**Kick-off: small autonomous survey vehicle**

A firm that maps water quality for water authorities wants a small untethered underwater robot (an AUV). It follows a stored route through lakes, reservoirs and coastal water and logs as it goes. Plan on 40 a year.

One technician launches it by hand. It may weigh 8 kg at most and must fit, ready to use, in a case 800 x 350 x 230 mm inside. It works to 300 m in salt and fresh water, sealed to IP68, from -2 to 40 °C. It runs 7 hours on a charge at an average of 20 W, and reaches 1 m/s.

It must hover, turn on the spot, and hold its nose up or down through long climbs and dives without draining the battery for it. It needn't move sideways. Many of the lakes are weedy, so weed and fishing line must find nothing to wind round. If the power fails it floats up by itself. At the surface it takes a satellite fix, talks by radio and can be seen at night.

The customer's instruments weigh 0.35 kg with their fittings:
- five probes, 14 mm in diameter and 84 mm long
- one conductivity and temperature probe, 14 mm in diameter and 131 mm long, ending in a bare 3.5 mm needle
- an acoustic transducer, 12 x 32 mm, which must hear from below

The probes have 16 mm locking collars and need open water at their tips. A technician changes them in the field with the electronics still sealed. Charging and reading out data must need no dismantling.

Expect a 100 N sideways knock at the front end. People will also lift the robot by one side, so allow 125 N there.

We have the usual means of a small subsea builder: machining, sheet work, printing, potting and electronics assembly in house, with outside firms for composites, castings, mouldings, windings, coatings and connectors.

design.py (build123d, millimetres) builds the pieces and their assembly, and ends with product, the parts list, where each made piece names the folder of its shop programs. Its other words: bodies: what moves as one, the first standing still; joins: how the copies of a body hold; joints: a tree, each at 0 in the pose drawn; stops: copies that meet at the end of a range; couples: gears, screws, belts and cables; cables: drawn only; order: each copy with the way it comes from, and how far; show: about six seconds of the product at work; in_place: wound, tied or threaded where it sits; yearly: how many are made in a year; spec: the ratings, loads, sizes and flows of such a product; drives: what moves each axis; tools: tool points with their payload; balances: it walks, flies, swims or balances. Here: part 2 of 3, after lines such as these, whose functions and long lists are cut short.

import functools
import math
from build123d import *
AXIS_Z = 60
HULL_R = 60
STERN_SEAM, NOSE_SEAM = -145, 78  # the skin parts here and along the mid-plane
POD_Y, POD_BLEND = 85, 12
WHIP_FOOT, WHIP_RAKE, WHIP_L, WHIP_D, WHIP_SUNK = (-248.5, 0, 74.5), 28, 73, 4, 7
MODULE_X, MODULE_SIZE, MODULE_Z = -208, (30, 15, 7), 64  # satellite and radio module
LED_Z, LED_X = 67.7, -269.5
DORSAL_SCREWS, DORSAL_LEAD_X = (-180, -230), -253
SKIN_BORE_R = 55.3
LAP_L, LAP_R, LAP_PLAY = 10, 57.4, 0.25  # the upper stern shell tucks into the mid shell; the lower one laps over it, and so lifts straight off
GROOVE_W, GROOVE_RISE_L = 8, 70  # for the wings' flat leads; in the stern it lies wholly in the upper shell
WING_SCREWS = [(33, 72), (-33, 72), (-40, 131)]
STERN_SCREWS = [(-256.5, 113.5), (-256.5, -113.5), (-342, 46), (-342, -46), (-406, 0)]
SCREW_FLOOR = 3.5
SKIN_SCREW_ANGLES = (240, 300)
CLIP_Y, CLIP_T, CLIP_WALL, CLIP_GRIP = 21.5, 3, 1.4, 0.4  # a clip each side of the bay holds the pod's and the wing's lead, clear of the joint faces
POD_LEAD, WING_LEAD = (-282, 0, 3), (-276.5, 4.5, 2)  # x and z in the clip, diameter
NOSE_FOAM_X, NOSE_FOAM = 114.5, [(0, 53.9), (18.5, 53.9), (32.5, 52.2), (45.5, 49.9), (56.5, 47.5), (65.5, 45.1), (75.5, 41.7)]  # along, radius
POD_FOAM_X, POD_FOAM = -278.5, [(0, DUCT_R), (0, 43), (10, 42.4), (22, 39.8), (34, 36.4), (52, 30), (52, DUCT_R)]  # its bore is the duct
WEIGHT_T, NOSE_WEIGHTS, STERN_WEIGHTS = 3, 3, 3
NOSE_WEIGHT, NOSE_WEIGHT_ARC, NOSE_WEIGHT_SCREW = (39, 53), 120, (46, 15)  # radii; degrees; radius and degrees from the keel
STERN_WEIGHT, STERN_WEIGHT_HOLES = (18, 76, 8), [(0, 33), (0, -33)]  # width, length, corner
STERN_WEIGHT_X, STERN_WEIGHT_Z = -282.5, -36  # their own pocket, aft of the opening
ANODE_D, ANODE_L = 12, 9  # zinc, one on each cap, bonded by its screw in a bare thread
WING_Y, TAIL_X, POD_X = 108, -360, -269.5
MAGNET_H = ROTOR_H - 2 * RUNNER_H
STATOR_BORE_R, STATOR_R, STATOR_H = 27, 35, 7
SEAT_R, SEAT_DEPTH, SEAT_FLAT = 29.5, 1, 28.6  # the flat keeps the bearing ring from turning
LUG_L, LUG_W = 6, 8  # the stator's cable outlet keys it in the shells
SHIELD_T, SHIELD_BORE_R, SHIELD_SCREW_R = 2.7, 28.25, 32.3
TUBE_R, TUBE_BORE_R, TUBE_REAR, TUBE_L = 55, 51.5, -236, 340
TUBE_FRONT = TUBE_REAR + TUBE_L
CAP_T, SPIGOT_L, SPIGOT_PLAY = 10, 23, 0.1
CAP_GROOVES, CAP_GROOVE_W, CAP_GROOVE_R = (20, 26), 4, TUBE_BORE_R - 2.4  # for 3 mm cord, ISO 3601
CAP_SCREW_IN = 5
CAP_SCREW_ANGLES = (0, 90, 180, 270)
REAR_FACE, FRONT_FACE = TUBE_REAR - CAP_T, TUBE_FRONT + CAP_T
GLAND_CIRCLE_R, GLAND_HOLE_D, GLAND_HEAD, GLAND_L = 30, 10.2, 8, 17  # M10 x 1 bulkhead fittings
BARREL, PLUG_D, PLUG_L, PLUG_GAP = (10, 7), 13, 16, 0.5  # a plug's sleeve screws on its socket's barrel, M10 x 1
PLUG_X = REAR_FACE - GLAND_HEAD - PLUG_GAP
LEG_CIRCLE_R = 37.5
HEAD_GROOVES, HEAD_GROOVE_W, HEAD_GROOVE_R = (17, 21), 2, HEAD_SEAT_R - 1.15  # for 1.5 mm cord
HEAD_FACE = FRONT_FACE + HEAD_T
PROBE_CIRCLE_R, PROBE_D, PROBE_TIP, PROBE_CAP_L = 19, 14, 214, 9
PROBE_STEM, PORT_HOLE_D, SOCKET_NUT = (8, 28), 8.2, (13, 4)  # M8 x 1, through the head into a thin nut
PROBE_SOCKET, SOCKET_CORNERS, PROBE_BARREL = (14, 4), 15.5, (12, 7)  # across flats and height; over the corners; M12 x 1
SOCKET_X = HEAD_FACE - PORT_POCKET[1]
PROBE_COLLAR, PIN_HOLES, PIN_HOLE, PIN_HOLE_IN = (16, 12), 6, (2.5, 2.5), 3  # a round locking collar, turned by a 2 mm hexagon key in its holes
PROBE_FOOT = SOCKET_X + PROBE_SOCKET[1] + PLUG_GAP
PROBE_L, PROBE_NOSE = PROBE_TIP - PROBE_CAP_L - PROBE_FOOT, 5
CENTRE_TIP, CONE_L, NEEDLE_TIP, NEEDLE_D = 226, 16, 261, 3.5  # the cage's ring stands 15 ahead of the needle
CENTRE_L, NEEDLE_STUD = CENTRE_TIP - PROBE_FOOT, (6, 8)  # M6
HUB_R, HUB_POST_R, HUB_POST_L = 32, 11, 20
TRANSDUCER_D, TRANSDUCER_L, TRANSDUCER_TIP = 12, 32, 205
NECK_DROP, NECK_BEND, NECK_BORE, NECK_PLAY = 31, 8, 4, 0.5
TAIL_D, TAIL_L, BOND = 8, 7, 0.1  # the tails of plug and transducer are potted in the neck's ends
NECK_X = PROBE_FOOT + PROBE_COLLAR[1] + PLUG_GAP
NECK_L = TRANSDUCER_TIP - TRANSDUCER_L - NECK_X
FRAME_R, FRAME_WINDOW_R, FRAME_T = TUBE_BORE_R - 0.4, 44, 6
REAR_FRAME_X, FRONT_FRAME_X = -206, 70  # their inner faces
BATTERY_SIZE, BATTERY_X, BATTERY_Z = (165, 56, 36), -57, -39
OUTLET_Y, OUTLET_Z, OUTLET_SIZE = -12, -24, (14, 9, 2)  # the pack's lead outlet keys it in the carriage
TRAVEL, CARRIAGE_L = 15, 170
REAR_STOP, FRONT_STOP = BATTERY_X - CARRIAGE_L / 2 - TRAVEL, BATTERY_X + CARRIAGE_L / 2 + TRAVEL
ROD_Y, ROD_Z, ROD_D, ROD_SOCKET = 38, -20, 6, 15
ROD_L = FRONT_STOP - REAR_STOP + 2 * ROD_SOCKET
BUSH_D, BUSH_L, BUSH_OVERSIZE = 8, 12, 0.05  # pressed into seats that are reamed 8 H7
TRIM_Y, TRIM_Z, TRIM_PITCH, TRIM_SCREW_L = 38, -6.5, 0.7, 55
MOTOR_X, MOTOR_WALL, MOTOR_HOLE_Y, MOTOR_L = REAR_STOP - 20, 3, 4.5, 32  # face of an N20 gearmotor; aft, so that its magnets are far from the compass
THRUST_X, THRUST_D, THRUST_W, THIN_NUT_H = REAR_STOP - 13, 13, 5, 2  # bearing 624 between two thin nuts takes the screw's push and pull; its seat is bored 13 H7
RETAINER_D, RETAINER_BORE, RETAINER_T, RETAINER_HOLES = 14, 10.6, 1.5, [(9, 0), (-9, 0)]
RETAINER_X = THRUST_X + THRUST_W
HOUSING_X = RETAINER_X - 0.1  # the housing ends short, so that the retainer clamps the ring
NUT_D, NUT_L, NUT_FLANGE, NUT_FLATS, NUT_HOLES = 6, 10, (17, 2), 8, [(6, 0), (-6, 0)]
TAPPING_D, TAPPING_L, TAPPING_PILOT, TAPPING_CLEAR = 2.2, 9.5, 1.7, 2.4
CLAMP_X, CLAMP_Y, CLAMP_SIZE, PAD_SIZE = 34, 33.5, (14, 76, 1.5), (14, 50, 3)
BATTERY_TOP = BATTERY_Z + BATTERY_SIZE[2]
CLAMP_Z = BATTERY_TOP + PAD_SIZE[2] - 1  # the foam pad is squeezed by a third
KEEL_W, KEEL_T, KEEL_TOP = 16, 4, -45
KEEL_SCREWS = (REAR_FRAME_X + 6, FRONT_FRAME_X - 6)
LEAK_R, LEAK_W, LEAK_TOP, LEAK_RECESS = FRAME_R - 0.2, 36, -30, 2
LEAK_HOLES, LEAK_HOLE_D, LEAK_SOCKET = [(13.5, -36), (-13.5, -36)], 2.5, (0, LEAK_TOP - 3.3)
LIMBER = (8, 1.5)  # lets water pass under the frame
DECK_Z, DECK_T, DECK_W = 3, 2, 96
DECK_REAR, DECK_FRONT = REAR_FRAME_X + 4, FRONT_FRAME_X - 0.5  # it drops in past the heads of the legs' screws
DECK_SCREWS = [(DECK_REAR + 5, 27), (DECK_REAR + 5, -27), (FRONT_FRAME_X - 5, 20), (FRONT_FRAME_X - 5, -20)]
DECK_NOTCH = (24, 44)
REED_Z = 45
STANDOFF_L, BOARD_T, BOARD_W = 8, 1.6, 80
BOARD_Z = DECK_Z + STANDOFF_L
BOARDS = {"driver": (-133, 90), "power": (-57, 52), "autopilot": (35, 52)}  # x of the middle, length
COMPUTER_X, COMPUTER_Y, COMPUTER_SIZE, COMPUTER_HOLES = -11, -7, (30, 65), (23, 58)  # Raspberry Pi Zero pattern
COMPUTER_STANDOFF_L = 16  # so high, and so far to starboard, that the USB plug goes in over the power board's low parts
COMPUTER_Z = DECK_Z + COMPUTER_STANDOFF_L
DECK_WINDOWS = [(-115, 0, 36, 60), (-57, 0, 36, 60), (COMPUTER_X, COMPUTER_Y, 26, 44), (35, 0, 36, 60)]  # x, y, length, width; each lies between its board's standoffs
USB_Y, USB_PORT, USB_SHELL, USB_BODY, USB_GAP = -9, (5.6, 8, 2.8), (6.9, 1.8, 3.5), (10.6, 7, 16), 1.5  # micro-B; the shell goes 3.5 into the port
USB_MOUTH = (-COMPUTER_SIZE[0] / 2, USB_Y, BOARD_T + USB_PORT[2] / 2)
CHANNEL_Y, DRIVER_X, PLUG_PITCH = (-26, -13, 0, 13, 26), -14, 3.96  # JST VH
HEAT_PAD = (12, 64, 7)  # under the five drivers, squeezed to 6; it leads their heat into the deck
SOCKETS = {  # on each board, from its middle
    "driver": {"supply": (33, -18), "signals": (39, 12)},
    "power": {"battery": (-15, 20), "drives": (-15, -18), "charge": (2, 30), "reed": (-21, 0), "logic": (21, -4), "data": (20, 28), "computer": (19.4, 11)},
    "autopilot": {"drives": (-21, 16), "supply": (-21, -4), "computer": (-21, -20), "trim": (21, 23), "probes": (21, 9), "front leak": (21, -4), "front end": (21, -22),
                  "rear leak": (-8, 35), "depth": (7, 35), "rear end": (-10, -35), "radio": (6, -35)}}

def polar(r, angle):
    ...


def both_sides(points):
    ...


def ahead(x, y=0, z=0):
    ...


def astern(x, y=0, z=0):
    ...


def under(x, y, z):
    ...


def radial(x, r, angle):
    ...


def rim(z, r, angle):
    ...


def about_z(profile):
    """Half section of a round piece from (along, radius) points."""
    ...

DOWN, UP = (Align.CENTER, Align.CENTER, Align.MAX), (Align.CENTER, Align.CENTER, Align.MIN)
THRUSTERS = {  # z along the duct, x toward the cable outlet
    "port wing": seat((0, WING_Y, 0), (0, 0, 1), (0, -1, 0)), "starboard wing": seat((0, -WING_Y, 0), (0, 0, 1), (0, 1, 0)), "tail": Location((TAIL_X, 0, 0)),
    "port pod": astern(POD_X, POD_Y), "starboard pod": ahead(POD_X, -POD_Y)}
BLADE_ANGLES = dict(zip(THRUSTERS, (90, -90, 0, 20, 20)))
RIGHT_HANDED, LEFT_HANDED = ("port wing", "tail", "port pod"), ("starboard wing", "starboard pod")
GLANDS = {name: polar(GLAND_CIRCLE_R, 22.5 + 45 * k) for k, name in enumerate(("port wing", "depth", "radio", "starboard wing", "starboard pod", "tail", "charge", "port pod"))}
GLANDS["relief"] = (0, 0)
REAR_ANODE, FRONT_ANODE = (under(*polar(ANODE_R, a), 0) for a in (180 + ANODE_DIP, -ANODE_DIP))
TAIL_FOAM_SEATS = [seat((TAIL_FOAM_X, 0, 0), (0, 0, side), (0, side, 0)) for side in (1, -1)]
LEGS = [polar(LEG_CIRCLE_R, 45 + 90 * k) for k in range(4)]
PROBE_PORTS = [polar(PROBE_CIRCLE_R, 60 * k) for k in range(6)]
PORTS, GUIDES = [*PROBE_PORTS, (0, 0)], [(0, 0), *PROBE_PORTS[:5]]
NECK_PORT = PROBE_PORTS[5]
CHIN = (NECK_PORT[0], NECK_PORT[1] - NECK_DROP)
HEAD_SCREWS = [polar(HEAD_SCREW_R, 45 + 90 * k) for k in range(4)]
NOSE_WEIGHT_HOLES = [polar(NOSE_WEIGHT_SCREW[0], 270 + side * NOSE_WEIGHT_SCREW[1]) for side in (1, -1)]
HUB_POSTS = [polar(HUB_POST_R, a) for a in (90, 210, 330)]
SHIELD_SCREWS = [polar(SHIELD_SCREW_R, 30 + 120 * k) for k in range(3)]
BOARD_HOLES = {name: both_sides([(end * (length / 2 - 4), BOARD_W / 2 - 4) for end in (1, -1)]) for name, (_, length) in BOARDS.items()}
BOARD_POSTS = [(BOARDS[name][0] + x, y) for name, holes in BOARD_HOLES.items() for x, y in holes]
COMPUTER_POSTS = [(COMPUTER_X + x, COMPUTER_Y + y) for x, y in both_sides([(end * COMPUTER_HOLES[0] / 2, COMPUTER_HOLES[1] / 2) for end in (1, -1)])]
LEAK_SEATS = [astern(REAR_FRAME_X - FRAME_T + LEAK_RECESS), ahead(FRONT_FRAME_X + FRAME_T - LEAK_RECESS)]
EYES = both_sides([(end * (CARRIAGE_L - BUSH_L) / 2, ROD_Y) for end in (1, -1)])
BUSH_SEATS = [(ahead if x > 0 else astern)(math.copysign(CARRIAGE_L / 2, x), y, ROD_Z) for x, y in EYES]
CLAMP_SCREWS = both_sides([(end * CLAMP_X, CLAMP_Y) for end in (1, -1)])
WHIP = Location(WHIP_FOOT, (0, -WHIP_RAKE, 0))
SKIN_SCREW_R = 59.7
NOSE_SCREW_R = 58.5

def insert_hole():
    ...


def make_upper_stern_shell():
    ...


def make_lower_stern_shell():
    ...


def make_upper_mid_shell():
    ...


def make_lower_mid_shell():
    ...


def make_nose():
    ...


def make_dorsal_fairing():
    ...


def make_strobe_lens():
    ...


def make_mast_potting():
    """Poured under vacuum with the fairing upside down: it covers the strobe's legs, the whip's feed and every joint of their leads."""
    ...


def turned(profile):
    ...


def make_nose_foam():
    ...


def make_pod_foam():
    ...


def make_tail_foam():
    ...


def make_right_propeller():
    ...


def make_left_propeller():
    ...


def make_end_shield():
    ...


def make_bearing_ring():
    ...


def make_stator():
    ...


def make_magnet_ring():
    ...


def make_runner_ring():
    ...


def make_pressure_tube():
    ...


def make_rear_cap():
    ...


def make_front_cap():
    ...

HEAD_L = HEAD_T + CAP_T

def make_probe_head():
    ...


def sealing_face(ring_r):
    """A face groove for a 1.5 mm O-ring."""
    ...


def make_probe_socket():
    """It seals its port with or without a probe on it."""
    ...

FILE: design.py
def probe(d, length, holes_at=PROBE_COLLAR[1]):
    """It plugs straight in, and only the locking collar turns; the two are drawn as one"""
    with BuildPart() as body:
        Cylinder(PROBE_COLLAR[0] / 2, PROBE_COLLAR[1], align=UP)
        Cylinder(d / 2, length, align=UP)
        Cylinder(PROBE_BARREL[0] / 2, PROBE_BARREL[1] - PLUG_GAP, align=UP, mode=Mode.SUBTRACT)
        with Locations(*[rim(holes_at - PIN_HOLE_IN, (d if holes_at > PROBE_COLLAR[1] else PROBE_COLLAR[0]) / 2, k * 360 / PIN_HOLES) for k in range(PIN_HOLES)]):
            Cylinder(PIN_HOLE[0] / 2, 2 * PIN_HOLE[1], mode=Mode.SUBTRACT)
    return body.part


def make_side_probe():
    with BuildPart() as body:
        add(probe(PROBE_D, PROBE_L))
        with Locations((0, 0, PROBE_L)):
            Cylinder(5, PROBE_NOSE, align=UP)
    return body.part


def make_centre_probe():
    """Its collar runs on as a sleeve to its top, so the key's holes lie ahead of the other probes"""
    with BuildPart() as body:
        add(probe(PROBE_D, CENTRE_L, CENTRE_L))
        with Locations((0, 0, CENTRE_L)):
            Hole(NEEDLE_STUD[0] / 2, NEEDLE_STUD[1] + 2)
    return body.part


def make_transducer_plug():
    return probe(TAIL_D, NECK_X + TAIL_L - PROBE_FOOT)


def make_transducer_neck():
    """The transducer's lead is drawn through and joined to the plug; then the bore is filled with potting resin, which isn't drawn"""
    with BuildPart() as neck:
        with BuildLine(Plane.YZ) as path:
            FilletPolyline((0, 0), (0, NECK_L / 2), (-NECK_DROP, NECK_L / 2), (-NECK_DROP, NECK_L), radius=NECK_BEND)
        with BuildSketch():
            Circle(TRANSDUCER_D / 2)
            Circle(NECK_BORE / 2, mode=Mode.SUBTRACT)
        sweep(path=path.line)
        with Locations((0, 0), under(0, -NECK_DROP, NECK_L)):
            add(turned([(0, 0), (0, TAIL_D / 2 + BOND + 0.4), (0.4, TAIL_D / 2 + BOND), (TAIL_L, TAIL_D / 2 + BOND), (TAIL_L, 0)]), mode=Mode.SUBTRACT)
    return neck.part


def make_transducer():
    with BuildPart() as body:
        Cylinder(TRANSDUCER_D / 2, TRANSDUCER_L, align=UP)
        fillet(body.edges().sort_by(Axis.Z)[-1], TRANSDUCER_D / 2 - 0.5)
        Cylinder(TAIL_D / 2, TAIL_L, align=DOWN)
    return body.part


def make_probe_cap():
    with BuildPart() as tip:
        Cylinder(PROBE_D / 2 - 0.7, PROBE_CAP_L, align=UP)
        fillet(tip.edges().sort_by(Axis.Z)[-1], 1.5)
        Cylinder(5, PROBE_CAP_L - 2, align=UP, mode=Mode.SUBTRACT)
    return tip.part


def make_needle():
    length = NEEDLE_TIP - CENTRE_TIP
    d, stud = NEEDLE_STUD
    return turned([(-stud, 0), (-stud, d / 2), (0, d / 2), (0, PROBE_D / 2 + 0.3),
                   (2, PROBE_D / 2 + 0.3), (CONE_L, 3.2), (CONE_L, NEEDLE_D / 2), (length - 3, NEEDLE_D / 2), (length, 0.4), (length, 0)])


def bulkhead_fitting(crown, snout=None):
    """An M10 x 1 hollow bolt, sealed inside, with a seal groove under its head."""
    with BuildPart() as bolt:
        with BuildSketch():
            RegularPolygon(8, 6, major_radius=False)
        extrude(amount=GLAND_HEAD)
        revolve(about_z(sealing_face(6.25)), Axis.Z, mode=Mode.SUBTRACT)
        Cylinder(5, GLAND_L, align=DOWN)
        with Locations((0, 0, GLAND_HEAD)):
            Cylinder(crown[0] / 2, crown[1], align=UP)
        if snout:
            with Locations(rim(GLAND_HEAD + crown[1] / 2, 0, 270)):
                Cylinder(snout[0] / 2, snout[1], align=UP)
    return bolt.part


def make_relief_valve():
    """A sprung poppet under the cap lets gas out through four windows; the sea only presses it shut."""
    cap_d, cap_l = 15, 10
    with BuildPart() as valve:
        add(bulkhead_fitting((cap_d, cap_l)))
        with Locations(*[rim(GLAND_HEAD + cap_l / 2, cap_d / 2, 90 * k) for k in range(4)]):
            Hole(1.5, 3)
        Cylinder(2, GLAND_L, align=DOWN, mode=Mode.SUBTRACT)
    return valve.part


def wet_plug():
    """Moulded on its lead. Only the locking sleeve turns; the two are drawn as one"""
    depth = BARREL[1] - PLUG_GAP
    return turned([(depth, 0), (depth, BARREL[0] / 2), (0, BARREL[0] / 2), (0, PLUG_D / 2), (PLUG_L - 5, PLUG_D / 2), (PLUG_L - 4, 4), (PLUG_L, 3), (PLUG_L, 0)])


# ---------------------------------------------------------------- tray
def frame_ring(x, way):
    """What both frames share: the ring, the rod sockets that stop the carriage, the end switch's holder, the keel's foot and the leak board's seat. way points into the tray."""
    face = Plane((x, 0, 0), (0, way, 0), (way, 0, 0))
    reach = abs((REAR_STOP if way > 0 else FRONT_STOP) - x)
    with BuildPart() as frame:
        with BuildSketch(face):
            Circle(FRAME_R)
            Circle(FRAME_WINDOW_R, mode=Mode.SUBTRACT)
            with Locations((ROD_Y + 2, -11), (-ROD_Y - 2, -11)):
                Rectangle(15, 28)
            with Locations((0, LEAK_TOP - 1)):
                Rectangle(LEAK_W - 1, FRAME_R, align=(Align.CENTER, Align.MAX))
            Circle(FRAME_R, mode=Mode.INTERSECT)
        extrude(amount=-FRAME_T)
        chamfer([e for e in frame.edges().filter_by(GeomType.CIRCLE) if e.radius > FRAME_R - 0.1], 0.8)
        with BuildSketch(face):
            with Locations((ROD_Y, ROD_Z), (-ROD_Y, ROD_Z)):
                Circle(6)
        extrude(amount=reach)
        with BuildSketch(face), Locations((-way * TRIM_Y, TRIM_Z - 2)):
            RectangleRounded(9, 13, 2)
        extrude(amount=reach - 2)
        with Locations((x + way * 5.5, 0, KEEL_TOP)):
            Box(11, KEEL_W, 4, align=UP)
        with Locations((x + way * 6, 0, KEEL_TOP)):
            Cylinder(1.7, 4, align=UP, mode=Mode.SUBTRACT)
        with BuildSketch(face.offset(reach)), Locations((ROD_Y, ROD_Z), (-ROD_Y, ROD_Z)):
            Circle(ROD_D / 2 + 0.15)  # the rods float, and follow the bushes
        extrude(amount=-ROD_SOCKET - 0.4, mode=Mode.SUBTRACT)
        with BuildSketch(face.offset(reach)), Locations((-way * TRIM_Y, TRIM_Z)):
            Circle(2.7)
        extrude(amount=-reach - FRAME_T, mode=Mode.SUBTRACT)
        with BuildSketch(face.offset(-FRAME_T)), Locations((0, LEAK_TOP)):
            Rectangle(LEAK_W + 1, FRAME_R, align=(Align.CENTER, Align.MAX))
        extrude(amount=LEAK_RECESS, mode=Mode.SUBTRACT)
        with BuildSketch(face.offset(LEAK_RECESS - FRAME_T)), Locations(*LEAK_HOLES):
            Circle(3.3)
        extrude(amount=TAPPING_L)
        with BuildSketch(face):
            with Locations(*LEAK_HOLES):
                Circle(TAPPING_PILOT / 2)
            with Locations((0, -FRAME_R)):
                Rectangle(LIMBER[0], 2 * LIMBER[1])
        extrude(amount=TAPPING_L, both=True, mode=Mode.SUBTRACT)
    return frame.part


def make_rear_frame(seat_d=THRUST_D):
    with BuildPart() as frame:
        add(frame_ring(REAR_FRAME_X, 1))
        with BuildSketch(Plane.YZ.offset(REAR_FRAME_X)):
            with PolarLocations(LEG_CIRCLE_R + 3, 4, 45):
                RectangleRounded(15, 9, 4.4)
            with Locations((0, REED_Z - 1)):
                RectangleRounded(24, 9, 2)
        extrude(amount=-FRAME_T)
        with Locations(*[astern(REAR_FRAME_X, y, z) for y, z in LEGS]):
            Cylinder(4.5, REAR_FRAME_X - TUBE_REAR, align=UP)
            Cylinder(1.7, REAR_FRAME_X - TUBE_REAR, align=UP, mode=Mode.SUBTRACT)
        with Locations(*[(x + 5, y + math.copysign(1, y), DECK_Z) for x, y in DECK_SCREWS[:2]]):
            Box(DECK_SCREWS[0][0] + 5 - REAR_FRAME_X + FRAME_T, 11, 7.5, align=(Align.MAX, Align.CENTER, Align.MAX))
        with Locations(*[(x, y, DECK_Z) for x, y in DECK_SCREWS[:2]]):
            add(insert_hole(), mode=Mode.SUBTRACT)
        with Locations((REAR_FRAME_X, 0, REED_Z)):
            Box(7, 19.4, 4.4, mode=Mode.SUBTRACT)
        with BuildSketch(Plane.YZ.offset(MOTOR_X)), Locations((TRIM_Y, TRIM_Z)):  # the trim motor's sleeve
            RectangleRounded(16, 14, 1.5)
        extrude(amount=REAR_FRAME_X - FRAME_T - MOTOR_X)
        with BuildSketch(Plane.YZ.offset(MOTOR_X)), Locations((TRIM_Y, TRIM_Z)):  # the bearing's housing
            RectangleRounded(16, 14, 1.5)
            Circle(THRUST_D / 2 + 2)
            SlotCenterToCenter(2 * RETAINER_HOLES[0][0], 6.6)
        extrude(amount=HOUSING_X - MOTOR_X)
        with Locations(ahead(THRUST_X, TRIM_Y, TRIM_Z)):
            Cylinder(seat_d / 2, THRUST_W, align=UP, mode=Mode.SUBTRACT)
        with BuildSketch(Plane.YZ.offset(THRUST_X)), Locations((TRIM_Y, TRIM_Z)):
            Circle(THRUST_D / 2 - 1)
            SlotCenterToCenter(2 * MOTOR_HOLE_Y, 3.8)
        extrude(amount=MOTOR_X + MOTOR_WALL - THRUST_X, mode=Mode.SUBTRACT)
        with Locations(*[ahead(RETAINER_X, TRIM_Y + y, TRIM_Z) for y, _ in RETAINER_HOLES]):
            Hole(TAPPING_PILOT / 2, TAPPING_L)
        with Locations(astern(MOTOR_X, TRIM_Y, TRIM_Z)):
            Box(12.8, 10.8, MOTOR_X - REAR_FRAME_X + FRAME_T, align=UP, mode=Mode.SUBTRACT)
            Cylinder(2.4, MOTOR_WALL, align=DOWN, mode=Mode.SUBTRACT)
            with Locations((MOTOR_HOLE_Y, 0), (-MOTOR_HOLE_Y, 0)):  # wide, so that the screw can be set in line with its bearing
                Cylinder(1.05, MOTOR_WALL, align=DOWN, mode=Mode.SUBTRACT)
    return frame.part


def make_front_frame():
    with BuildPart() as frame:
        add(frame_ring(FRONT_FRAME_X, -1))
        with Locations((FRONT_FRAME_X + FRAME_T / 2, 0, DECK_Z)):
            Box(FRAME_T, 2 * FRAME_WINDOW_R, 7.5, align=DOWN)
        with Locations(*[(x, y, DECK_Z) for x, y in DECK_SCREWS[2:]]):
            Box(10, 9, 7.5, align=DOWN)
            add(insert_hole(), mode=Mode.SUBTRACT)
    return frame.part


def make_carriage(seat_d=BUSH_D):
    length, width, _ = BATTERY_SIZE
    with BuildPart() as carriage:
        with BuildSketch(Plane.YZ):
            with Locations((0, BATTERY_Z - 2)):
                Rectangle(width + 5, 27, align=(Align.CENTER, Align.MIN))
            Circle(TUBE_BORE_R - 1, mode=Mode.INTERSECT)
        extrude(amount=CARRIAGE_L / 2, both=True)
        with Locations(*[(x, math.copysign(ROD_Y - 2, y), ROD_Z) for x, y in EYES]):
            Box(BUSH_L, 16.4, BATTERY_TOP - ROD_Z, align=UP)
        with Locations(*BUSH_SEATS):
            Cylinder(6.2, BUSH_L, align=DOWN)
            Cylinder(seat_d / 2, BUSH_L, align=DOWN, mode=Mode.SUBTRACT)
        with BuildSketch(Plane.YZ.offset(-CARRIAGE_L / 2)), Locations((TRIM_Y, TRIM_Z)):  # seat of the trim nut
            RectangleRounded(19, 11, 2)
        extrude(amount=BUSH_L)
        with Locations(*[(x, math.copysign(CLAMP_Y - 0.5, y), CLAMP_Z) for x, y in CLAMP_SCREWS]):
            Box(10, 9.4, 13.5, align=DOWN)
        with Locations(*[(x, y, CLAMP_Z) for x, y in CLAMP_SCREWS]):
            add(insert_hole(), mode=Mode.SUBTRACT)
        with BuildSketch(Plane.YZ), Locations((0, BATTERY_Z)):
            RectangleRounded(width + 1, 50, 2.5, align=(Align.CENTER, Align.MIN))
        extrude(amount=length / 2 + 0.5, both=True, mode=Mode.SUBTRACT)
        with BuildSketch(Plane.XY.offset(BATTERY_Z)), GridLocations(54, 0, 3, 1):
            RectangleRounded(42, 36, 6)
        extrude(amount=-3, mode=Mode.SUBTRACT)
        with Locations((-length / 2, OUTLET_Y, OUTLET_Z - OUTLET_SIZE[1] / 2 - 0.5)):
            Box(8, OUTLET_SIZE[0] + 1, 30, align=UP, mode=Mode.SUBTRACT)
        with Locations(astern(-CARRIAGE_L / 2, TRIM_Y, TRIM_Z)):  # the nut is set in line with its screw, then screwed down
            Hole(NUT_D / 2 + 0.25, BUSH_L)
            with Locations(*NUT_HOLES):
                Hole(TAPPING_PILOT / 2, BUSH_L)
    return carriage.part


NUT = [(NUT_FLANGE[1], 2), (NUT_FLANGE[1], NUT_FLANGE[0] / 2), (0, NUT_FLANGE[0] / 2), (0, NUT_D / 2), (0.3 - NUT_L, NUT_D / 2), (-NUT_L, NUT_D / 2 - 0.3), (-NUT_L, 2)]


def make_trim_nut():
    with BuildPart() as nut:
        revolve(about_z(NUT), Axis.Z)
        Box(NUT_FLANGE[0] + 1, NUT_FLATS, 3 * NUT_L, mode=Mode.INTERSECT)
        with Locations(*NUT_HOLES):
            Hole(TAPPING_CLEAR / 2)
    return nut.part


def plate(outline, thickness, holes):
    """A flat piece from its outline and its holes, {diameter: places}."""
    with BuildPart() as piece:
        extrude(outline, thickness, dir=(0, 0, 1))
        for d, places in holes.items():
            with Locations(*places):
                Hole(d / 2)
    return piece.part


def make_nose_weight():
    with BuildSketch() as outline:
        Circle(NOSE_WEIGHT[1])
        Circle(NOSE_WEIGHT[0], mode=Mode.SUBTRACT)
        Polygon((0, 0), *[polar(2 * HULL_R, 270 + k * NOSE_WEIGHT_ARC / 2) for k in (-1, 0, 1)], align=None, mode=Mode.INTERSECT)
        fillet(outline.vertices(), 2)
    return plate(outline.sketch, WEIGHT_T, {3.4: NOSE_WEIGHT_HOLES})


def make_stern_weight():
    return plate(RectangleRounded(*STERN_WEIGHT), WEIGHT_T, {3.6: STERN_WEIGHT_HOLES})


def make_bearing_retainer():
    with BuildSketch() as outline:
        Circle(RETAINER_D / 2)
        SlotCenterToCenter(2 * RETAINER_HOLES[0][0], 5.6)
    return plate(outline.sketch, RETAINER_T, {RETAINER_BORE: [(0, 0)], TAPPING_CLEAR: RETAINER_HOLES})


def make_battery_clamp():
    return plate(RectangleRounded(*CLAMP_SIZE[:2], 2), CLAMP_SIZE[2], {3.4: [(0, CLAMP_Y), (0, -CLAMP_Y)]})


def make_clamp_pad():
    return plate(RectangleRounded(*PAD_SIZE[:2], 2), PAD_SIZE[2], {})


TRAY_X, TRAY_L = (REAR_FRAME_X + FRONT_FRAME_X) / 2, FRONT_FRAME_X - REAR_FRAME_X - 1


def make_keel_bar():
    return plate(Pos(TRAY_X) * RectangleRounded(TRAY_L, KEEL_W, 2), KEEL_T, {3: [(x, 0) for x in KEEL_SCREWS]})


def make_deck():
    with BuildSketch() as outline:
        with Locations(((DECK_REAR + DECK_FRONT) / 2, 0)):
            RectangleRounded(DECK_FRONT - DECK_REAR, DECK_W, 2)
        with Locations((REAR_FRAME_X, 0)):
            RectangleRounded(2 * DECK_NOTCH[0], DECK_NOTCH[1], 5, mode=Mode.SUBTRACT)
        for x, y, length, width in DECK_WINDOWS:
            with Locations((x, y)):
                RectangleRounded(length, width, 5, mode=Mode.SUBTRACT)
    return plate(outline.sketch, DECK_T, {3.4: DECK_SCREWS, 4.2: BOARD_POSTS + COMPUTER_POSTS})


def board(name):
    return plate(RectangleRounded(BOARDS[name][1], BOARD_W, 2), BOARD_T, {3.2: BOARD_HOLES[name]})


def make_driver_board():
    return board("driver")


def make_power_board():
    return board("power")


def make_autopilot_board():
    return board("autopilot")


def make_leak_board():
    with BuildSketch() as outline:
        Circle(LEAK_R)
        with Locations((0, LEAK_TOP)):
            Rectangle(LEAK_W, LEAK_R, align=(Align.CENTER, Align.MAX), mode=Mode.INTERSECT)
        fillet(outline.vertices(), 2)
    return plate(outline.sketch, BOARD_T, {LEAK_HOLE_D: LEAK_HOLES})


def make_probe_board():
    return plate(Circle(HUB_R), BOARD_T, {3.2: [(-x, y) for x, y in HUB_POSTS]})


# ---------------------------------------------------------------- bought parts
def cap_screw(d, length):
    """ISO 4762."""
    head, key = {1.6: (3, 1.5), 2.5: (4.5, 2), 3: (5.5, 2.5)}[d]
    with BuildPart() as screw:
        Cylinder(head / 2, d, align=UP)
        chamfer(screw.edges().sort_by(Axis.Z)[-1], 0.08 * d)
        Cylinder(d / 2, length, align=DOWN)
        with BuildSketch(Plane.XY.offset(d)):
            RegularPolygon(key / 2, 6, major_radius=False)
        extrude(amount=-d / 2, mode=Mode.SUBTRACT)
    return screw.part


def button_screw(length):
    """ISO 7380, M3."""
    with BuildPart() as screw:
        with BuildSketch(Plane.XZ):
            with BuildLine():
                dome = ThreePointArc((2.85, 0.25), (2.15, 1.1), (1.2, 1.65))
                Polyline(dome @ 1, (0, 1.65), (0, -length), (1.5, -length), (1.5, 0), (2.85, 0), dome @ 0)
            make_face()
        revolve(axis=Axis.Z)
        with BuildSketch(Plane.XY.offset(1.65)):
            RegularPolygon(1, 6, major_radius=False)
        extrude(amount=-1.1, mode=Mode.SUBTRACT)
    return screw.part


def countersunk_screw(d, length):
    """ISO 10642."""
    with BuildPart() as screw:
        revolve(about_z([(0, 0), (0, 1.12 * d), (-0.62 * d, d / 2), (-length, d / 2), (-length, 0)]), Axis.Z)
        with BuildSketch():
            RegularPolygon(d / 3, 6, major_radius=False)
        extrude(amount=-0.36 * d, mode=Mode.SUBTRACT)
    return screw.part


def tapping_screw():
    """Pan head, for plastics."""
    r = TAPPING_D / 2
    with BuildPart() as screw:
        revolve(about_z([(1.8, 0), (1.8, 1.4), (1.1, 2.1), (0, 2.1), (0, r), (1.8 - TAPPING_L, r), (-TAPPING_L, 0.2), (-TAPPING_L, 0)]), Axis.Z)
        with Locations((0, 0, 1.8)), PolarLocations(0, 2, 0, 180):
            Box(2, 0.5, 1, align=DOWN, mode=Mode.SUBTRACT)
    return screw.part


def thin_nut(d, across, height):
    """ISO 4035."""
    face, corner = across / 2 - 0.1, 0.585 * across
    with BuildPart() as nut:
        add(hexagon(across, height, d))
        revolve(about_z([(0, 0), (0, face), (height / 4, corner), (3 * height / 4, corner), (height, face), (height, 0)]), Axis.Z, mode=Mode.INTERSECT)
    return nut.part


def sleeve(outside, bore, start, end):
    return turned([(start, bore / 2), (start, outside / 2), (end, outside / 2), (end, bore / 2)])


def o_ring(bore, cord):
    with BuildPart() as ring:
        Torus((bore + cord) / 2, cord / 2)
    return ring.part


def hexagon(across, height, bore, stud=None):
    with BuildPart() as nut:
        with BuildSketch():
            RegularPolygon(across / 2, 6, major_radius=False)
        extrude(amount=height)
        with Locations((0, 0, height)):
            Hole(bore / 2, 7 if stud else height)
        if stud:
            Cylinder(bore / 2, stud, align=DOWN)
    return nut.part


def block(length, width, height, r):
    with BuildPart() as box:
        Box(length, width, height, align=UP)
        fillet(box.edges().filter_by(Axis.X), r)
    return box.part


def make_battery():
    with BuildPart() as pack:
        add(block(*BATTERY_SIZE, 3))
        with Locations(astern(-BATTERY_SIZE[0] / 2, OUTLET_Y, OUTLET_Z - BATTERY_Z)):
            Box(*OUTLET_SIZE, align=UP)
    return pack.part


def make_whip():
    with BuildPart() as whip:
        with Locations((0, 0, -WHIP_SUNK + 2)):
            Cylinder(WHIP_D / 2, WHIP_L + WHIP_SUNK - 2, align=UP)
        fillet(whip.edges().sort_by(Axis.Z)[-1], 1.2)
    return whip.part


def make_led():
    with BuildPart() as led:
        Cylinder(2.5, 8.6, align=UP)
        fillet(led.edges().sort_by(Axis.Z)[-1], 2.4)
        Cylinder(2.9, 1, align=UP)
        Box(3, 0.5, 4, align=DOWN)
    return led.part


def make_trim_motor():
    with BuildPart() as motor:
        Box(12, 10, 9, align=DOWN)
        with BuildSketch(Plane.XY.offset(-9)):
            Circle(6)
            Rectangle(12, 10, mode=Mode.INTERSECT)
        extrude(amount=-15)
        with Locations((0, 0, -24)):
            Box(12, 10, MOTOR_L - 24, align=DOWN)
        Cylinder(2.05, 3, align=DOWN, mode=Mode.SUBTRACT)
        with Locations((MOTOR_HOLE_Y, 0), (-MOTOR_HOLE_Y, 0)):
            Cylinder(0.8, 3, align=DOWN, mode=Mode.SUBTRACT)
    return motor.part


def make_computer():
    with BuildPart() as computer:
        with BuildSketch():
            RectangleRounded(*COMPUTER_SIZE, 3)
            with GridLocations(*COMPUTER_HOLES, 2, 2):
                Circle(1.375, mode=Mode.SUBTRACT)
        extrude(amount=BOARD_T)
        with Locations((0, 0, BOARD_T)):
            Box(12, 12, 1.2, align=UP)
            with Locations((COMPUTER_HOLES[0] / 2, 0)):
                Box(5, 50.8, 8.5, align=UP)
            with Locations(*[(USB_MOUTH[0], y) for y in (-21, USB_Y, 19)]):
                Box(*USB_PORT, align=(Align.MIN, Align.CENTER, Align.MIN))
        with Locations(ahead(*USB_MOUTH)):
            Box(*USB_SHELL, align=UP, mode=Mode.SUBTRACT)
    return computer.part


def make_usb_plug():
    with BuildPart() as plug:
        with BuildSketch(Plane.XY.offset(USB_GAP)):
            RectangleRounded(*USB_BODY[:2], 2)
        extrude(amount=USB_BODY[2])
        with Locations((0, 0, USB_GAP)):
            Box(*USB_SHELL[:2], USB_SHELL[2] + USB_GAP, align=DOWN)
    return plug.part


def rod(d, start, end):
    return turned([(start, 0), (start, d / 2 - 0.3), (start + 0.3, d / 2), (end - 0.3, d / 2), (end, d / 2 - 0.3), (end, 0)])


# ---------------------------------------------------------------- assembly
HULL = Location((0, 0, AXIS_Z))
SIDES = (Location(), Rot(180, 0, 0))
SHIELD_SEATS = [place * side * Pos(0, 0, STATOR_H / 2) for place in THRUSTERS.values() for side in SIDES]
ROTOR_SEATS = {name: place * Rot(0, 0, BLADE_ANGLES[name]) for name, place in THRUSTERS.items()}
REAR_CAP, FRONT_CAP, HEAD_SEAT_AT = ahead(REAR_FACE), astern(FRONT_FACE), astern(HEAD_FACE)
ANODE_SEATS = [REAR_CAP * REAR_ANODE, FRONT_CAP * FRONT_ANODE]
HUB_X = HEAD_FACE - HEAD_L - HUB_POST_L
SHELL_SCREWS = both_sides(WING_SCREWS) + STERN_SCREWS
CARRIAGE = Location((BATTERY_X, 0, 0))
NUT_SEAT = CARRIAGE * astern(-CARRIAGE_L / 2, TRIM_Y, TRIM_Z)
COMPUTER = Location((COMPUTER_X, COMPUTER_Y, COMPUTER_Z))
USB_SEAT = COMPUTER * astern(*USB_MOUTH)
PROBES = ("Oxygen probe", "Turbidity probe", "Algae probe", "Acidity probe", "Organics probe")

if __name__ == "__main__":
    def copies(piece, places):
        return [HULL * place * piece for place in places]

    insert, m3x6, m3x8, sunk8, sunk10 = sleeve(4, 3, -5, 0), cap_screw(3, 6), cap_screw(3, 8), countersunk_screw(3, 8), countersunk_screw(3, 10)
    side_probe = make_side_probe()
    assembly = Compound(children=[
        HULL * make_upper_stern_shell(),  # Upper stern shell-1
        HULL * make_lower_stern_shell(),  # Lower stern shell-1
        HULL * make_upper_mid_shell(),  # Upper mid shell-1
        HULL * make_lower_mid_shell(),  # Lower mid shell-1
        HULL * make_nose(),  # Nose-1
        HULL * make_dorsal_fairing(),  # Dorsal fairing-1
        HULL * make_strobe_lens(),  # Strobe lens-1
        HULL * astern(LED_X, 0, LED_Z) * make_led(),  # Strobe LED-1
        HULL * WHIP * make_whip(),  # Whip antenna-1
        HULL * Pos(MODULE_X, 0, MODULE_Z) * block(*MODULE_SIZE, 0.5),  # Radio module-1
        HULL * make_mast_potting(),  # Mast potting-1

        HULL * ahead(NOSE_FOAM_X) * make_nose_foam(),  # Nose foam-1
        *copies(make_pod_foam(), [astern(POD_FOAM_X, side * POD_Y) for side in (1, -1)]),  # Pod foam
        *copies(make_tail_foam(), TAIL_FOAM_SEATS),  # Tail foam
        *copies(insert, [under(x, y, 0) for x, y in SHELL_SCREWS]),  # Shell insert
        *copies(m3x8, [under(x, y, -SCREW_FLOOR) for x, y in SHELL_SCREWS]),  # Shell screw
        *copies(insert, [under(x, 0, HULL_R + 0.1) for x in DORSAL_SCREWS]),  # Dorsal insert
        *copies(sunk10, [under(x, 0, SKIN_BORE_R + 0.1) for x in DORSAL_SCREWS]),  # Dorsal screw
        *copies(sunk10, [radial(REAR_FACE + CAP_T / 2, SKIN_SCREW_R, a) for a in SKIN_SCREW_ANGLES] + [radial(FRONT_FACE - CAP_T / 2, NOSE_SCREW_R, a) for a in SKIN_SCREW_ANGLES]),  # Skin screw
        *copies(make_nose_weight(), [ahead(FRONT_FACE + k * WEIGHT_T) for k in range(NOSE_WEIGHTS)]),  # Nose weight
        *copies(button_screw(14), [ahead(FRONT_FACE + NOSE_WEIGHTS * WEIGHT_T, y, z) for y, z in NOSE_WEIGHT_HOLES]),  # Nose weight screw
        *copies(insert, [under(STERN_WEIGHT_X, y, STERN_WEIGHT_Z) for _, y in STERN_WEIGHT_HOLES]),  # Weight insert
        *copies(make_stern_weight(), [under(STERN_WEIGHT_X, 0, STERN_WEIGHT_Z - k * WEIGHT_T) for k in range(STERN_WEIGHTS)]),  # Stern weight
        *copies(button_screw(14), [under(STERN_WEIGHT_X, y, STERN_WEIGHT_Z - STERN_WEIGHTS * WEIGHT_T) for _, y in STERN_WEIGHT_HOLES]),  # Stern weight screw
        *copies(make_stator(), THRUSTERS.values()),  # Stator
        *copies(make_magnet_ring(), ROTOR_SEATS.values()),  # Magnet ring
        *copies(make_runner_ring(), [place * side * Pos(0, 0, MAGNET_H / 2) for place in ROTOR_SEATS.values() for side in SIDES]),  # Runner ring
        *copies(make_right_propeller(), [ROTOR_SEATS[name] for name in RIGHT_HANDED]),  # Right propeller
        *copies(make_left_propeller(), [ROTOR_SEATS[name] for name in LEFT_HANDED]),  # Left propeller
        *copies(make_bearing_ring(), [place * Pos(0, 0, -SEAT_DEPTH) for place in SHIELD_SEATS]),  # Bearing ring
        *copies(make_end_shield(), SHIELD_SEATS),  # End shield
        *copies(countersunk_screw(2, 8), [place * Pos(x, y, SHIELD_T) for place in SHIELD_SEATS for x, y in SHIELD_SCREWS]),  # Shield screw, thread lock
        HULL * ahead(TUBE_REAR) * make_pressure_tube(),  # Pressure tube-1
        HULL * REAR_CAP * make_rear_cap(),  # Rear cap-1
        HULL * FRONT_CAP * make_front_cap(),  # Front cap-1
        *copies(o_ring(98, 3), [end * Pos(0, 0, z + CAP_GROOVE_W / 2) for end in (REAR_CAP, FRONT_CAP) for z in CAP_GROOVES]),  # Hull O-ring
        *copies(sunk8, [radial(TUBE_REAR + CAP_SCREW_IN, TUBE_R - 0.1, a) for a in CAP_SCREW_ANGLES] + [radial(TUBE_FRONT - CAP_SCREW_IN, TUBE_R - 0.1, a) for a in CAP_SCREW_ANGLES[1::2]]),  # Tube screw
        *copies(m3x8, [radial(TUBE_FRONT - CAP_SCREW_IN, TUBE_R, a) for a in CAP_SCREW_ANGLES[::2]]),  # Slot screw
        *copies(sleeve(ANODE_D, 3.4, 0, ANODE_L), ANODE_SEATS),  # Anode
        *copies(button_screw(14), [place * Pos(0, 0, ANODE_L) for place in ANODE_SEATS]),  # Anode screw
        *copies(bulkhead_fitting(BARREL), [astern(REAR_FACE, *GLANDS[name]) for name in THRUSTERS]),  # Thruster socket
        *copies(wet_plug(), [astern(PLUG_X, *GLANDS[name]) for name in THRUSTERS]),  # Thruster plug
        HULL * astern(REAR_FACE, *GLANDS["radio"]) * bulkhead_fitting(BARREL),  # Radio socket-1
        HULL * astern(PLUG_X, *GLANDS["radio"]) * wet_plug(),  # Radio plug-1
        HULL * astern(REAR_FACE, *GLANDS["relief"]) * make_relief_valve(),  # Relief valve-1
        HULL * astern(REAR_FACE, *GLANDS["charge"]) * bulkhead_fitting((13, 12), (10, 9.5)),  # Charge socket-1
        HULL * astern(REAR_FACE, *GLANDS["depth"]) * bulkhead_fitting((8, 3)),  # Depth sensor-1
        *copies(o_ring(11, 1.5), [astern(REAR_FACE - 0.6, y, z) for y, z in GLANDS.values()]),  # Penetrator O-ring
        *copies(hexagon(16, 5, 10), [ahead(TUBE_REAR, y, z) for y, z in GLANDS.values()]),  # Penetrator nut
        HULL * HEAD_SEAT_AT * make_probe_head(),  # Probe head-1
        *copies(o_ring(51.5, 1.5), [HEAD_SEAT_AT * Pos(0, 0, z + HEAD_GROOVE_W / 2) for z in HEAD_GROOVES]),  # Head O-ring
        *copies(cap_screw(3, 20), [ahead(HEAD_FACE, y, z) for y, z in HEAD_SCREWS]),  # Head screw
        *copies(make_probe_socket(), [ahead(SOCKET_X, y, z) for y, z in PORTS]),  # Probe socket
        *copies(thin_nut(PROBE_STEM[0], *SOCKET_NUT), [astern(HEAD_FACE - HEAD_L, y, z) * Rot(0, 0, 30) for y, z in PORTS]),  # Socket nut, thread lock
        HULL * ahead(PROBE_FOOT, *PROBE_PORTS[0]) * side_probe,  # Oxygen probe-1
        HULL * ahead(PROBE_FOOT, *PROBE_PORTS[1]) * side_probe,  # Turbidity probe-1
        HULL * ahead(PROBE_FOOT, *PROBE_PORTS[2]) * side_probe,  # Algae probe-1
        HULL * ahead(PROBE_FOOT, *PROBE_PORTS[3]) * side_probe,  # Acidity probe-1
        HULL * ahead(PROBE_FOOT, *PROBE_PORTS[4]) * side_probe,  # Organics probe-1
        HULL * ahead(PROBE_FOOT, *NECK_PORT) * make_transducer_plug(),  # Transducer plug-1
        HULL * ahead(NECK_X, *NECK_PORT) * make_transducer_neck(),  # Transducer neck-1
        HULL * ahead(NECK_X + NECK_L, *CHIN) * make_transducer(),  # Acoustic transducer-1
        *copies(make_probe_cap(), [ahead(PROBE_TIP - PROBE_CAP_L, y, z) for y, z in PROBE_PORTS[:5]]),  # Probe cap
        HULL * ahead(PROBE_FOOT) * make_centre_probe(),  # Conductivity probe-1
        HULL * ahead(CENTRE_TIP) * make_needle(),  # Temperature needle-1
        *copies(o_ring(9, 1.5), [ahead(SOCKET_X + 0.6, y, z) for y, z in PORTS]),  # Probe O-ring
        *copies(hexagon(5.5, HUB_POST_L, 3, 6), [HEAD_SEAT_AT * Pos(x, y, HEAD_L) for x, y in HUB_POSTS]),  # Hub post
        HULL * ahead(HUB_X - BOARD_T) * make_probe_board(),  # Probe board-1
        *copies(m3x6, [HEAD_SEAT_AT * Pos(x, y, HEAD_L + HUB_POST_L + BOARD_T) for x, y in HUB_POSTS]),  # Hub screw
        HULL * make_rear_frame(),  # Rear frame-1
        HULL * make_front_frame(),  # Front frame-1
        *copies(cap_screw(3, 35), [ahead(REAR_FRAME_X, y, z) for y, z in LEGS]),  # Leg screw
        *copies(insert, [Pos(x, y, DECK_Z) for x, y in DECK_SCREWS]),  # Frame insert
        *copies(rod(ROD_D, 0, ROD_L), [ahead(REAR_STOP - ROD_SOCKET, side * ROD_Y, ROD_Z) for side in (1, -1)]),  # Guide rod
        HULL * CARRIAGE * make_carriage(),  # Battery carriage-1
        *copies(sleeve(BUSH_D + BUSH_OVERSIZE, ROD_D + 0.08, -BUSH_L / 2, BUSH_L / 2), [CARRIAGE * ahead(x, y, ROD_Z) for x, y in EYES]),  # Carriage bush
        HULL * NUT_SEAT * make_trim_nut(),  # Trim nut-1
        *copies(tapping_screw(), [NUT_SEAT * Pos(x, y, NUT_FLANGE[1]) for x, y in NUT_HOLES]),  # Nut screw
        HULL * Pos(BATTERY_X, 0, BATTERY_Z) * make_battery(),  # Battery-1
        *copies(insert, [CARRIAGE * Pos(x, y, CLAMP_Z) for x, y in CLAMP_SCREWS]),  # Carriage insert
        *copies(make_battery_clamp(), [CARRIAGE * Pos(end * CLAMP_X, 0, CLAMP_Z) for end in (1, -1)]),  # Battery clamp
        *copies(make_clamp_pad(), [CARRIAGE * Pos(end * CLAMP_X, 0, CLAMP_Z - PAD_SIZE[2]) for end in (1, -1)]),  # Clamp pad
        *copies(button_screw(6), [CARRIAGE * Pos(x, y, CLAMP_Z + CLAMP_SIZE[2]) for x, y in CLAMP_SCREWS]),  # Clamp screw
        HULL * ahead(MOTOR_X, TRIM_Y, TRIM_Z) * make_trim_motor(),  # Trim motor-1
        HULL * ahead(MOTOR_X, TRIM_Y, TRIM_Z) * rod(4, -2.9, TRIM_SCREW_L),  # Trim lead screw-1
        *copies(cap_screw(1.6, 5), [ahead(MOTOR_X + MOTOR_WALL, TRIM_Y + side * MOTOR_HOLE_Y, TRIM_Z) for side in (1, -1)]),  # Motor screw, thread lock
        HULL * ahead(THRUST_X, TRIM_Y, TRIM_Z) * sleeve(6.9, 4, 0, THRUST_W),  # Trim bearing inner ring-1
        HULL * ahead(THRUST_X, TRIM_Y, TRIM_Z) * sleeve(THRUST_D, 7.3, 0, THRUST_W),  # Trim bearing outer ring-1
        *copies(thin_nut(4, 7, THIN_NUT_H), [astern(THRUST_X, TRIM_Y, TRIM_Z), ahead(RETAINER_X, TRIM_Y, TRIM_Z)]),  # Bearing nut, thread lock
        HULL * ahead(RETAINER_X, TRIM_Y, TRIM_Z) * make_bearing_retainer(),  # Bearing retainer-1
        *copies(tapping_screw(), [ahead(RETAINER_X + RETAINER_T, TRIM_Y + y, TRIM_Z) for y, _ in RETAINER_HOLES]),  # Retainer screw
        *copies(rod(5, 0, 18), [astern(REAR_STOP - 2, -TRIM_Y, TRIM_Z), ahead(FRONT_STOP + 2, -TRIM_Y, TRIM_Z)]),  # End sensor
        HULL * Pos(REAR_FRAME_X - 1.5, 0, REED_Z - 2) * block(4, 19, 4, 0.5),  # Reed switch-1
        HULL * Pos(0, 0, KEEL_TOP - KEEL_T) * make_keel_bar(),  # Keel bar-1
        *copies(m3x8, [Pos(x, 0, KEEL_TOP + 4) for x in KEEL_SCREWS]),  # Keel screw
        *copies(make_leak_board(), LEAK_SEATS),  # Leak board
        *copies(tapping_screw(), [place * Pos(x, y, BOARD_T) for place in LEAK_SEATS for x, y in LEAK_HOLES]),  # Leak board screw
        *copies(cap_screw(2.5, 5), [Pos(x, y, COMPUTER_Z + BOARD_T) for x, y in COMPUTER_POSTS]),  # Small board screw
        HULL * Pos(0, 0, DECK_Z) * make_deck(),  # Deck-1
        *copies(m3x6, [Pos(x, y, DECK_Z + DECK_T) for x, y in DECK_SCREWS]),  # Deck screw
        *copies(sleeve(4.2, 3, 0, STANDOFF_L), [Pos(x, y, DECK_Z) for x, y in BOARD_POSTS]),  # Board standoff
        *copies(sleeve(4.2, 2.5, 0, COMPUTER_STANDOFF_L), [Pos(x, y, DECK_Z) for x, y in COMPUTER_POSTS]),  # Computer standoff
        HULL * Pos(BOARDS["driver"][0] + DRIVER_X, 0, DECK_Z + DECK_T) * block(*HEAT_PAD, 0.5),  # Thermal pad-1
        HULL * Pos(BOARDS["driver"][0], 0, BOARD_Z) * make_driver_board(),  # Driver board-1
        HULL * Pos(BOARDS["power"][0], 0, BOARD_Z) * make_power_board(),  # Power board-1
        HULL * Pos(BOARDS["autopilot"][0], 0, BOARD_Z) * make_autopilot_board(),  # Autopilot board-1
        HULL * COMPUTER * make_computer(),  # Mission computer-1
        HULL * USB_SEAT * make_usb_plug(),  # USB plug-1
        *copies(m3x6, [Pos(x, y, BOARD_Z + BOARD_T) for x, y in BOARD_POSTS]),  # Board screw
    ])


# ---------------------------------------------------------------- cables
def at(x, y, z):
    return [round(x, 2), round(y, 2), round(z + AXIS_Z, 2)]


def cable(d, colour, points, first_on="hull"):
    """Through (place, heading) points."""
    return {"d": d, "finish": colour + " rubber",
            "through": [["hull" if k else first_on, at(*p), [round(v, 3) for v in Vector(way).normalized()]] for k, (p, way) in enumerate(points)]}


def bent(d, corners):
    """Points of a lead that runs straight from corner to corner, and rounds each with four diameters."""
    p = [Vector(c) for c in corners]
    points = [(p[0], p[1] - p[0])]
    for a, b, c in zip(p, p[1:], p[2:]):
        u, v = (b - a).normalized(), (c - b).normalized()
        run = 4 * d * math.tan(math.radians(u.get_angle(v)) / 2)
        points += [(b - u * run, u), (b + v * run, v)]
    points.append((p[-1], p[-1] - p[-2]))
    return [q for k, q in enumerate(points) if k in (0, len(points) - 1) or min((q[0] - points[j][0]).length for j in (k - 1, -1)) > 1.5]


def lead(d, colour, *corners):
    return cable(d, colour, bent(d, corners))


def pair(d, *corners):
    """A power lead and a signal lead side by side."""
    return [lead(d, colour, *[(x, y + side * 0.55 * d, z) for x, y, z in corners]) for side, colour in ((1, "red"), (-1, "grey"))]


def socket(name, what, z=BOARD_Z + BOARD_T + 4.2):
    x, y = SOCKETS[name][what]
    return BOARDS[name][0] + x, y, z


def dry(name):
    return REAR_FACE + GLAND_L, *GLANDS[name]


def wet(name):
    return PLUG_X - PLUG_L, *GLANDS[name]


def bight(name, lead_at, bend):
    """From its clip a lead turns round behind the plugs, and then forward into its own."""
    (x, z, _), (plug_x, y, height) = lead_at, wet(name)
    side, up, behind = math.copysign(1, y), math.copysign(1, height), plug_x - bend
    c, s = polar(1, BIGHT_ANGLE)
    r = (abs(height - z) + bend * s) / (1 + c)
    middle = abs(y) - bend * c - r * s
    return [*[((x, side * across, z), (0, -side, 0)) for across in (CLIP_Y + CLIP_T / 2, middle)], (((x + behind) / 2, side * (middle - r), z + up * r), (0.1 * (behind - x), 0, up)),
            ((behind, y - side * bend * c, height + up * bend * s), (0, side * c, -up * s)), (wet(name), FORE)]


def pigtail(name, k, colour):
    """One of the three cores from a thruster's socket to its plug on the driver board."""
    (x, y, z), end = dry(name), (MOTOR_PLUG[0], CHANNELS[name] + k * PLUG_PITCH, MOTOR_PLUG[1])
    start = (x, y + 1.6 * k, z)
    if name == "tail":
        return lead(1.5, colour, start, (-203, *start[1:]), (-203, *end[1:]), end)
    if "pod" in name:
        return lead(1.5, colour, start, (-224, *start[1:]), (-207, end[1], z), (-207, *end[1:]), end)
    return cable(1.5, colour, [(start, FORE), (end, FORE)])


def from_rear_cap(name, side):
    return dry(name), (-204, *GLANDS[name]), (-172, side * 35, HIGH_LANE), socket("autopilot", name, HIGH_LANE), socket("autopilot", name)


FORE, AFT, RISE = (1, 0, 0), (-1, 0, 0), (0, 0, 1)
OUTLET_R, GROOVE_Y = STATOR_R + LUG_L, TUBE_R + 1.3
MOTOR_PLUG = (BOARDS["driver"][0] - BOARDS["driver"][1] / 2, BOARD_Z + BOARD_T + 2.6)
XT30_Z, HUB_SOCKET = BOARD_Z + BOARD_T + 10.7, (HUB_X + 4.2, 0, 25)
REAR_LEAK, FRONT_LEAK = (tuple((place * Pos(*LEAK_SOCKET, BOARD_T + 2.2)).position) for place in LEAK_SEATS)
LOW_LANE, HIGH_LANE, OVER_COMPUTER, LOOP_X = 26, 30, 32, FRONT_FRAME_X + FRAME_T + 8
BIGHT_ANGLE = 35
SLACK_X = -75  # the probes' lead doubles back, so that either cap can be drawn, the rear one with its tray, before it is unplugged
USB_END = tuple((USB_SEAT * Pos(0, 0, USB_GAP + USB_BODY[2])).position)
COMPUTER_PLUG = (COMPUTER_X + COMPUTER_HOLES[0] / 2, COMPUTER_Y - 9, COMPUTER_Z + BOARD_T + 8.5)
COMPUTER_DROP = socket("autopilot", "computer", COMPUTER_PLUG[2])
MODULE_REAR = MODULE_X - MODULE_SIZE[0] / 2
CHANNELS = dict(zip(("starboard wing", "starboard pod", "tail", "port pod", "port wing"), CHANNEL_Y))

# Rails: the 14.8 V pack feeds the power board through a 20 A fuse. Its main MOSFETs give the 14.8 V drive rail (14 A rated, 20 A peak),
# and its converter 5 V at 2 A for autopilot, computer, probes, radio and trim motor. The autopilot makes 3.3 V at 0.3 A.
# Thrusters: each has one sensorless MCF8316A channel of the driver board (8 A peak), by a three-core lead with a plug on its socket in the rear cap.
# Trim motor and encoder: the autopilot's DRV8837 bridge, a twisted pair and four cores. End sensors, leak boards, depth sensor: autopilot inputs, a lead each.
# Probes and transducer: four cores from each socket to the probe board, and from there a 5 V pair and an RS-485 pair, which the autopilot biases.
# Radio module, whip and strobe: a 5 V pair behind a resettable fuse, and a signal lead, on the radio socket. The module drives the strobe.
# Charging and data: the socket over the stern's opening, all six poles to the power board. A diode keeps the charge pole dead. The USB's 5 V pole feeds nothing:
# it is only sensed, and closes a switch in the data pair, which goes on to the computer by a lead with no 5 V core. So no pole is live under water.
# The pack's own board balances the cells and reads their thermistor, and stops a charge that is too hot, too cold or too high.
# On and stop: a hand magnet passed over the dorsal fairing sets the bistable reed switch, one pole on and the other off; off opens the main MOSFETs.
# Without the autopilot DRVOFF goes high, the thrusters stop and the vehicle floats up. A leak sends it to the surface under power.
# The sockets' pigtails come with their contacts crimped on, which click into the plug housings once the nuts are tight.
# Inner leads are drawn without their plugs and ties, and the probe sockets' without the slack that lets them be plugged with the board held clear
cables = [
    *[cable(WING_LEAD[2], "black", [((0, s * (WING_Y - OUTLET_R), 0), (0, -s, 0)), ((-10.7, s * GROOVE_Y, 0), AFT), ((STERN_SEAM + GROOVE_RISE_L, s * GROOVE_Y, 0), AFT),
                                    *[((x, s * GROOVE_Y, GROOVE_W / 2), AFT) for x in (STERN_SEAM + 2 * LAP_L, REAR_FACE - 2)], ((REAR_FACE - 11, s * 51, GROOVE_W / 2), (-0.6, -s, 0)),
                                    ((REAR_FACE - 21, s * 36.5, WING_LEAD[1]), (-0.8, -s, 0)), *bight(name, WING_LEAD, 8)])
      for s, name in ((1, "port wing"), (-1, "starboard wing"))],
    *[cable(POD_LEAD[2], "black", [((POD_X, s * (POD_Y - OUTLET_R), 0), (0, -s, 0)), ((-275, s * 33.5, 0), (-1.5, -s, 0)), *bight(name, POD_LEAD, 10)])
      for s, name in ((1, "port pod"), (-1, "starboard pod"))],
    cable(3, "black", [((TAIL_X + OUTLET_R, 0, 0), FORE), ((-292.5, 0, 0), FORE), ((-281.5, 0, -11), (0, 0, -1)), ((-281.5, -3.7, -20), (0, -1, -1)), (wet("tail"), FORE)]),
    *[pigtail(name, k, colour) for name in CHANNELS for k, colour in ((-1, "blue"), (0, "green"), (1, "white"))],
    *pair(1.6, (MODULE_REAR, 5.5, 65.2), (-236, 5.5, 65.2), (DORSAL_LEAD_X, 0, 64), (DORSAL_LEAD_X, 0, 43), (-282, 0, 43), (-282, *GLANDS["radio"]), wet("radio")),
    cable(1, "black", [((MODULE_REAR, 5.5, 67.3), AFT), ((-234, 5.5, 67.3), AFT), ((-241, 2, 65.5), (-0.8, -0.7, 0)), (tuple((WHIP * Pos(0, 0, 2 - WHIP_SUNK)).position), WHIP.z_axis.direction)]),
    *[lead(1, colour, (MODULE_REAR, 5.5 + y, 68.9), (-243, 5.2 + y, 68.9), (-260, 1.4 * y, LED_Z), (LED_X + 4, 1.4 * y, LED_Z)) for y, colour in ((0.7, "red"), (-0.7, "black"))],
    cable(4, "red", [((BATTERY_X - BATTERY_SIZE[0] / 2 - OUTLET_SIZE[2], OUTLET_Y, OUTLET_Z), AFT), *bent(4, [(-197, 6.5, 8), (-197, 6.5, 40), socket("power", "battery", 40), socket("power", "battery", XT30_Z)])], "battery"),
    cable(4, "red", [(socket("power", "drives", XT30_Z), RISE), (((socket("power", "drives")[0] + socket("driver", "supply")[0]) / 2, -18, XT30_Z + 14), AFT), (socket("driver", "supply", XT30_Z), (0, 0, -1))]),
    lead(2, "red", dry("charge"), (-202, *GLANDS["charge"]), (-202, 20, -5), (-202, 20, 35), (-180, 30, 35), socket("power", "charge", 35), socket("power", "charge", BOARD_Z + BOARD_T + 7)),
    lead(2, "black", dry("charge"), (-218, *GLANDS["charge"]), (-218, 3, -5), (-218, 3, 36), (-200, -3, 36), (-170, -3, 36), (-100, 14, 36), (-70, 14, 36), socket("power", "data", 36), socket("power", "data")),
    lead(2, "black", USB_END, (USB_END[0] - 10, *USB_END[1:]), (USB_END[0] - 10, -3, LOW_LANE), socket("power", "computer", LOW_LANE), socket("power", "computer")),
    lead(2, "white", (REAR_FRAME_X + 0.5, 0, REED_Z), socket("power", "reed", REED_Z), socket("power", "reed")),
    lead(2, "red", socket("power", "logic"), socket("power", "logic", OVER_COMPUTER), socket("autopilot", "supply", OVER_COMPUTER), socket("autopilot", "supply")),
    lead(2, "grey", socket("driver", "signals"), socket("driver", "signals", 33), (-20, 12, 33), socket("autopilot", "drives", 33), socket("autopilot", "drives")),
    cable(2, "grey", [(COMPUTER_PLUG, RISE), ((Vector(COMPUTER_PLUG) + COMPUTER_DROP) / 2 + (0, 0, 7), Vector(COMPUTER_DROP) - COMPUTER_PLUG), (COMPUTER_DROP, (0, 0, -1)),
                      (socket("autopilot", "computer"), (0, 0, -1))]),
    lead(2, "white", REAR_LEAK, (*REAR_LEAK[:2], -20), (-186, 19, -20), (-186, 19, LOW_LANE), (-170, 35, LOW_LANE),
         socket("autopilot", "rear leak", LOW_LANE), socket("autopilot", "rear leak")),
    lead(2, "grey", *from_rear_cap("depth", 1)),
    *pair(1.6, *from_rear_cap("radio", -1)),
    lead(2, "white", (REAR_STOP - 20, -TRIM_Y, TRIM_Z), (-221, -TRIM_Y, TRIM_Z), (-221, -37, 10), (-196, -36, 10), (-178, -35, LOW_LANE), socket("autopilot", "rear end", LOW_LANE), socket("autopilot", "rear end")),
    *pair(2, (MOTOR_X - MOTOR_L, TRIM_Y, TRIM_Z), (-221, TRIM_Y, TRIM_Z), (-221, 37, 10), (-196, 37, 10), (-178, 40, 22), (46, 40, 22), socket("autopilot", "trim", LOW_LANE), socket("autopilot", "trim")),
    lead(2, "white", (FRONT_STOP + 20, -TRIM_Y, TRIM_Z), (LOOP_X, -TRIM_Y, TRIM_Z), (LOOP_X, -31, LOW_LANE), socket("autopilot", "front end", LOW_LANE), socket("autopilot", "front end")),
    lead(2, "white", FRONT_LEAK, (*FRONT_LEAK[:2], -22), (FRONT_LEAK[0], -4, -10), (FRONT_LEAK[0], -4, LOW_LANE), socket("autopilot", "front leak", LOW_LANE), socket("autopilot", "front leak")),
    *pair(2, HUB_SOCKET, (97, *HUB_SOCKET[1:]), (97, 0, 41.5), (50, 0, 41.5), (10, 5, OVER_COMPUTER + 16), (SLACK_X, 5, OVER_COMPUTER + 16), (SLACK_X, 5, OVER_COMPUTER),
          socket("autopilot", "probes", OVER_COMPUTER), socket("autopilot", "probes")),
    *[lead(2, "grey", (SOCKET_X - PROBE_STEM[1], y, z), (HUB_SOCKET[0], y, z)) for y, z in PORTS],
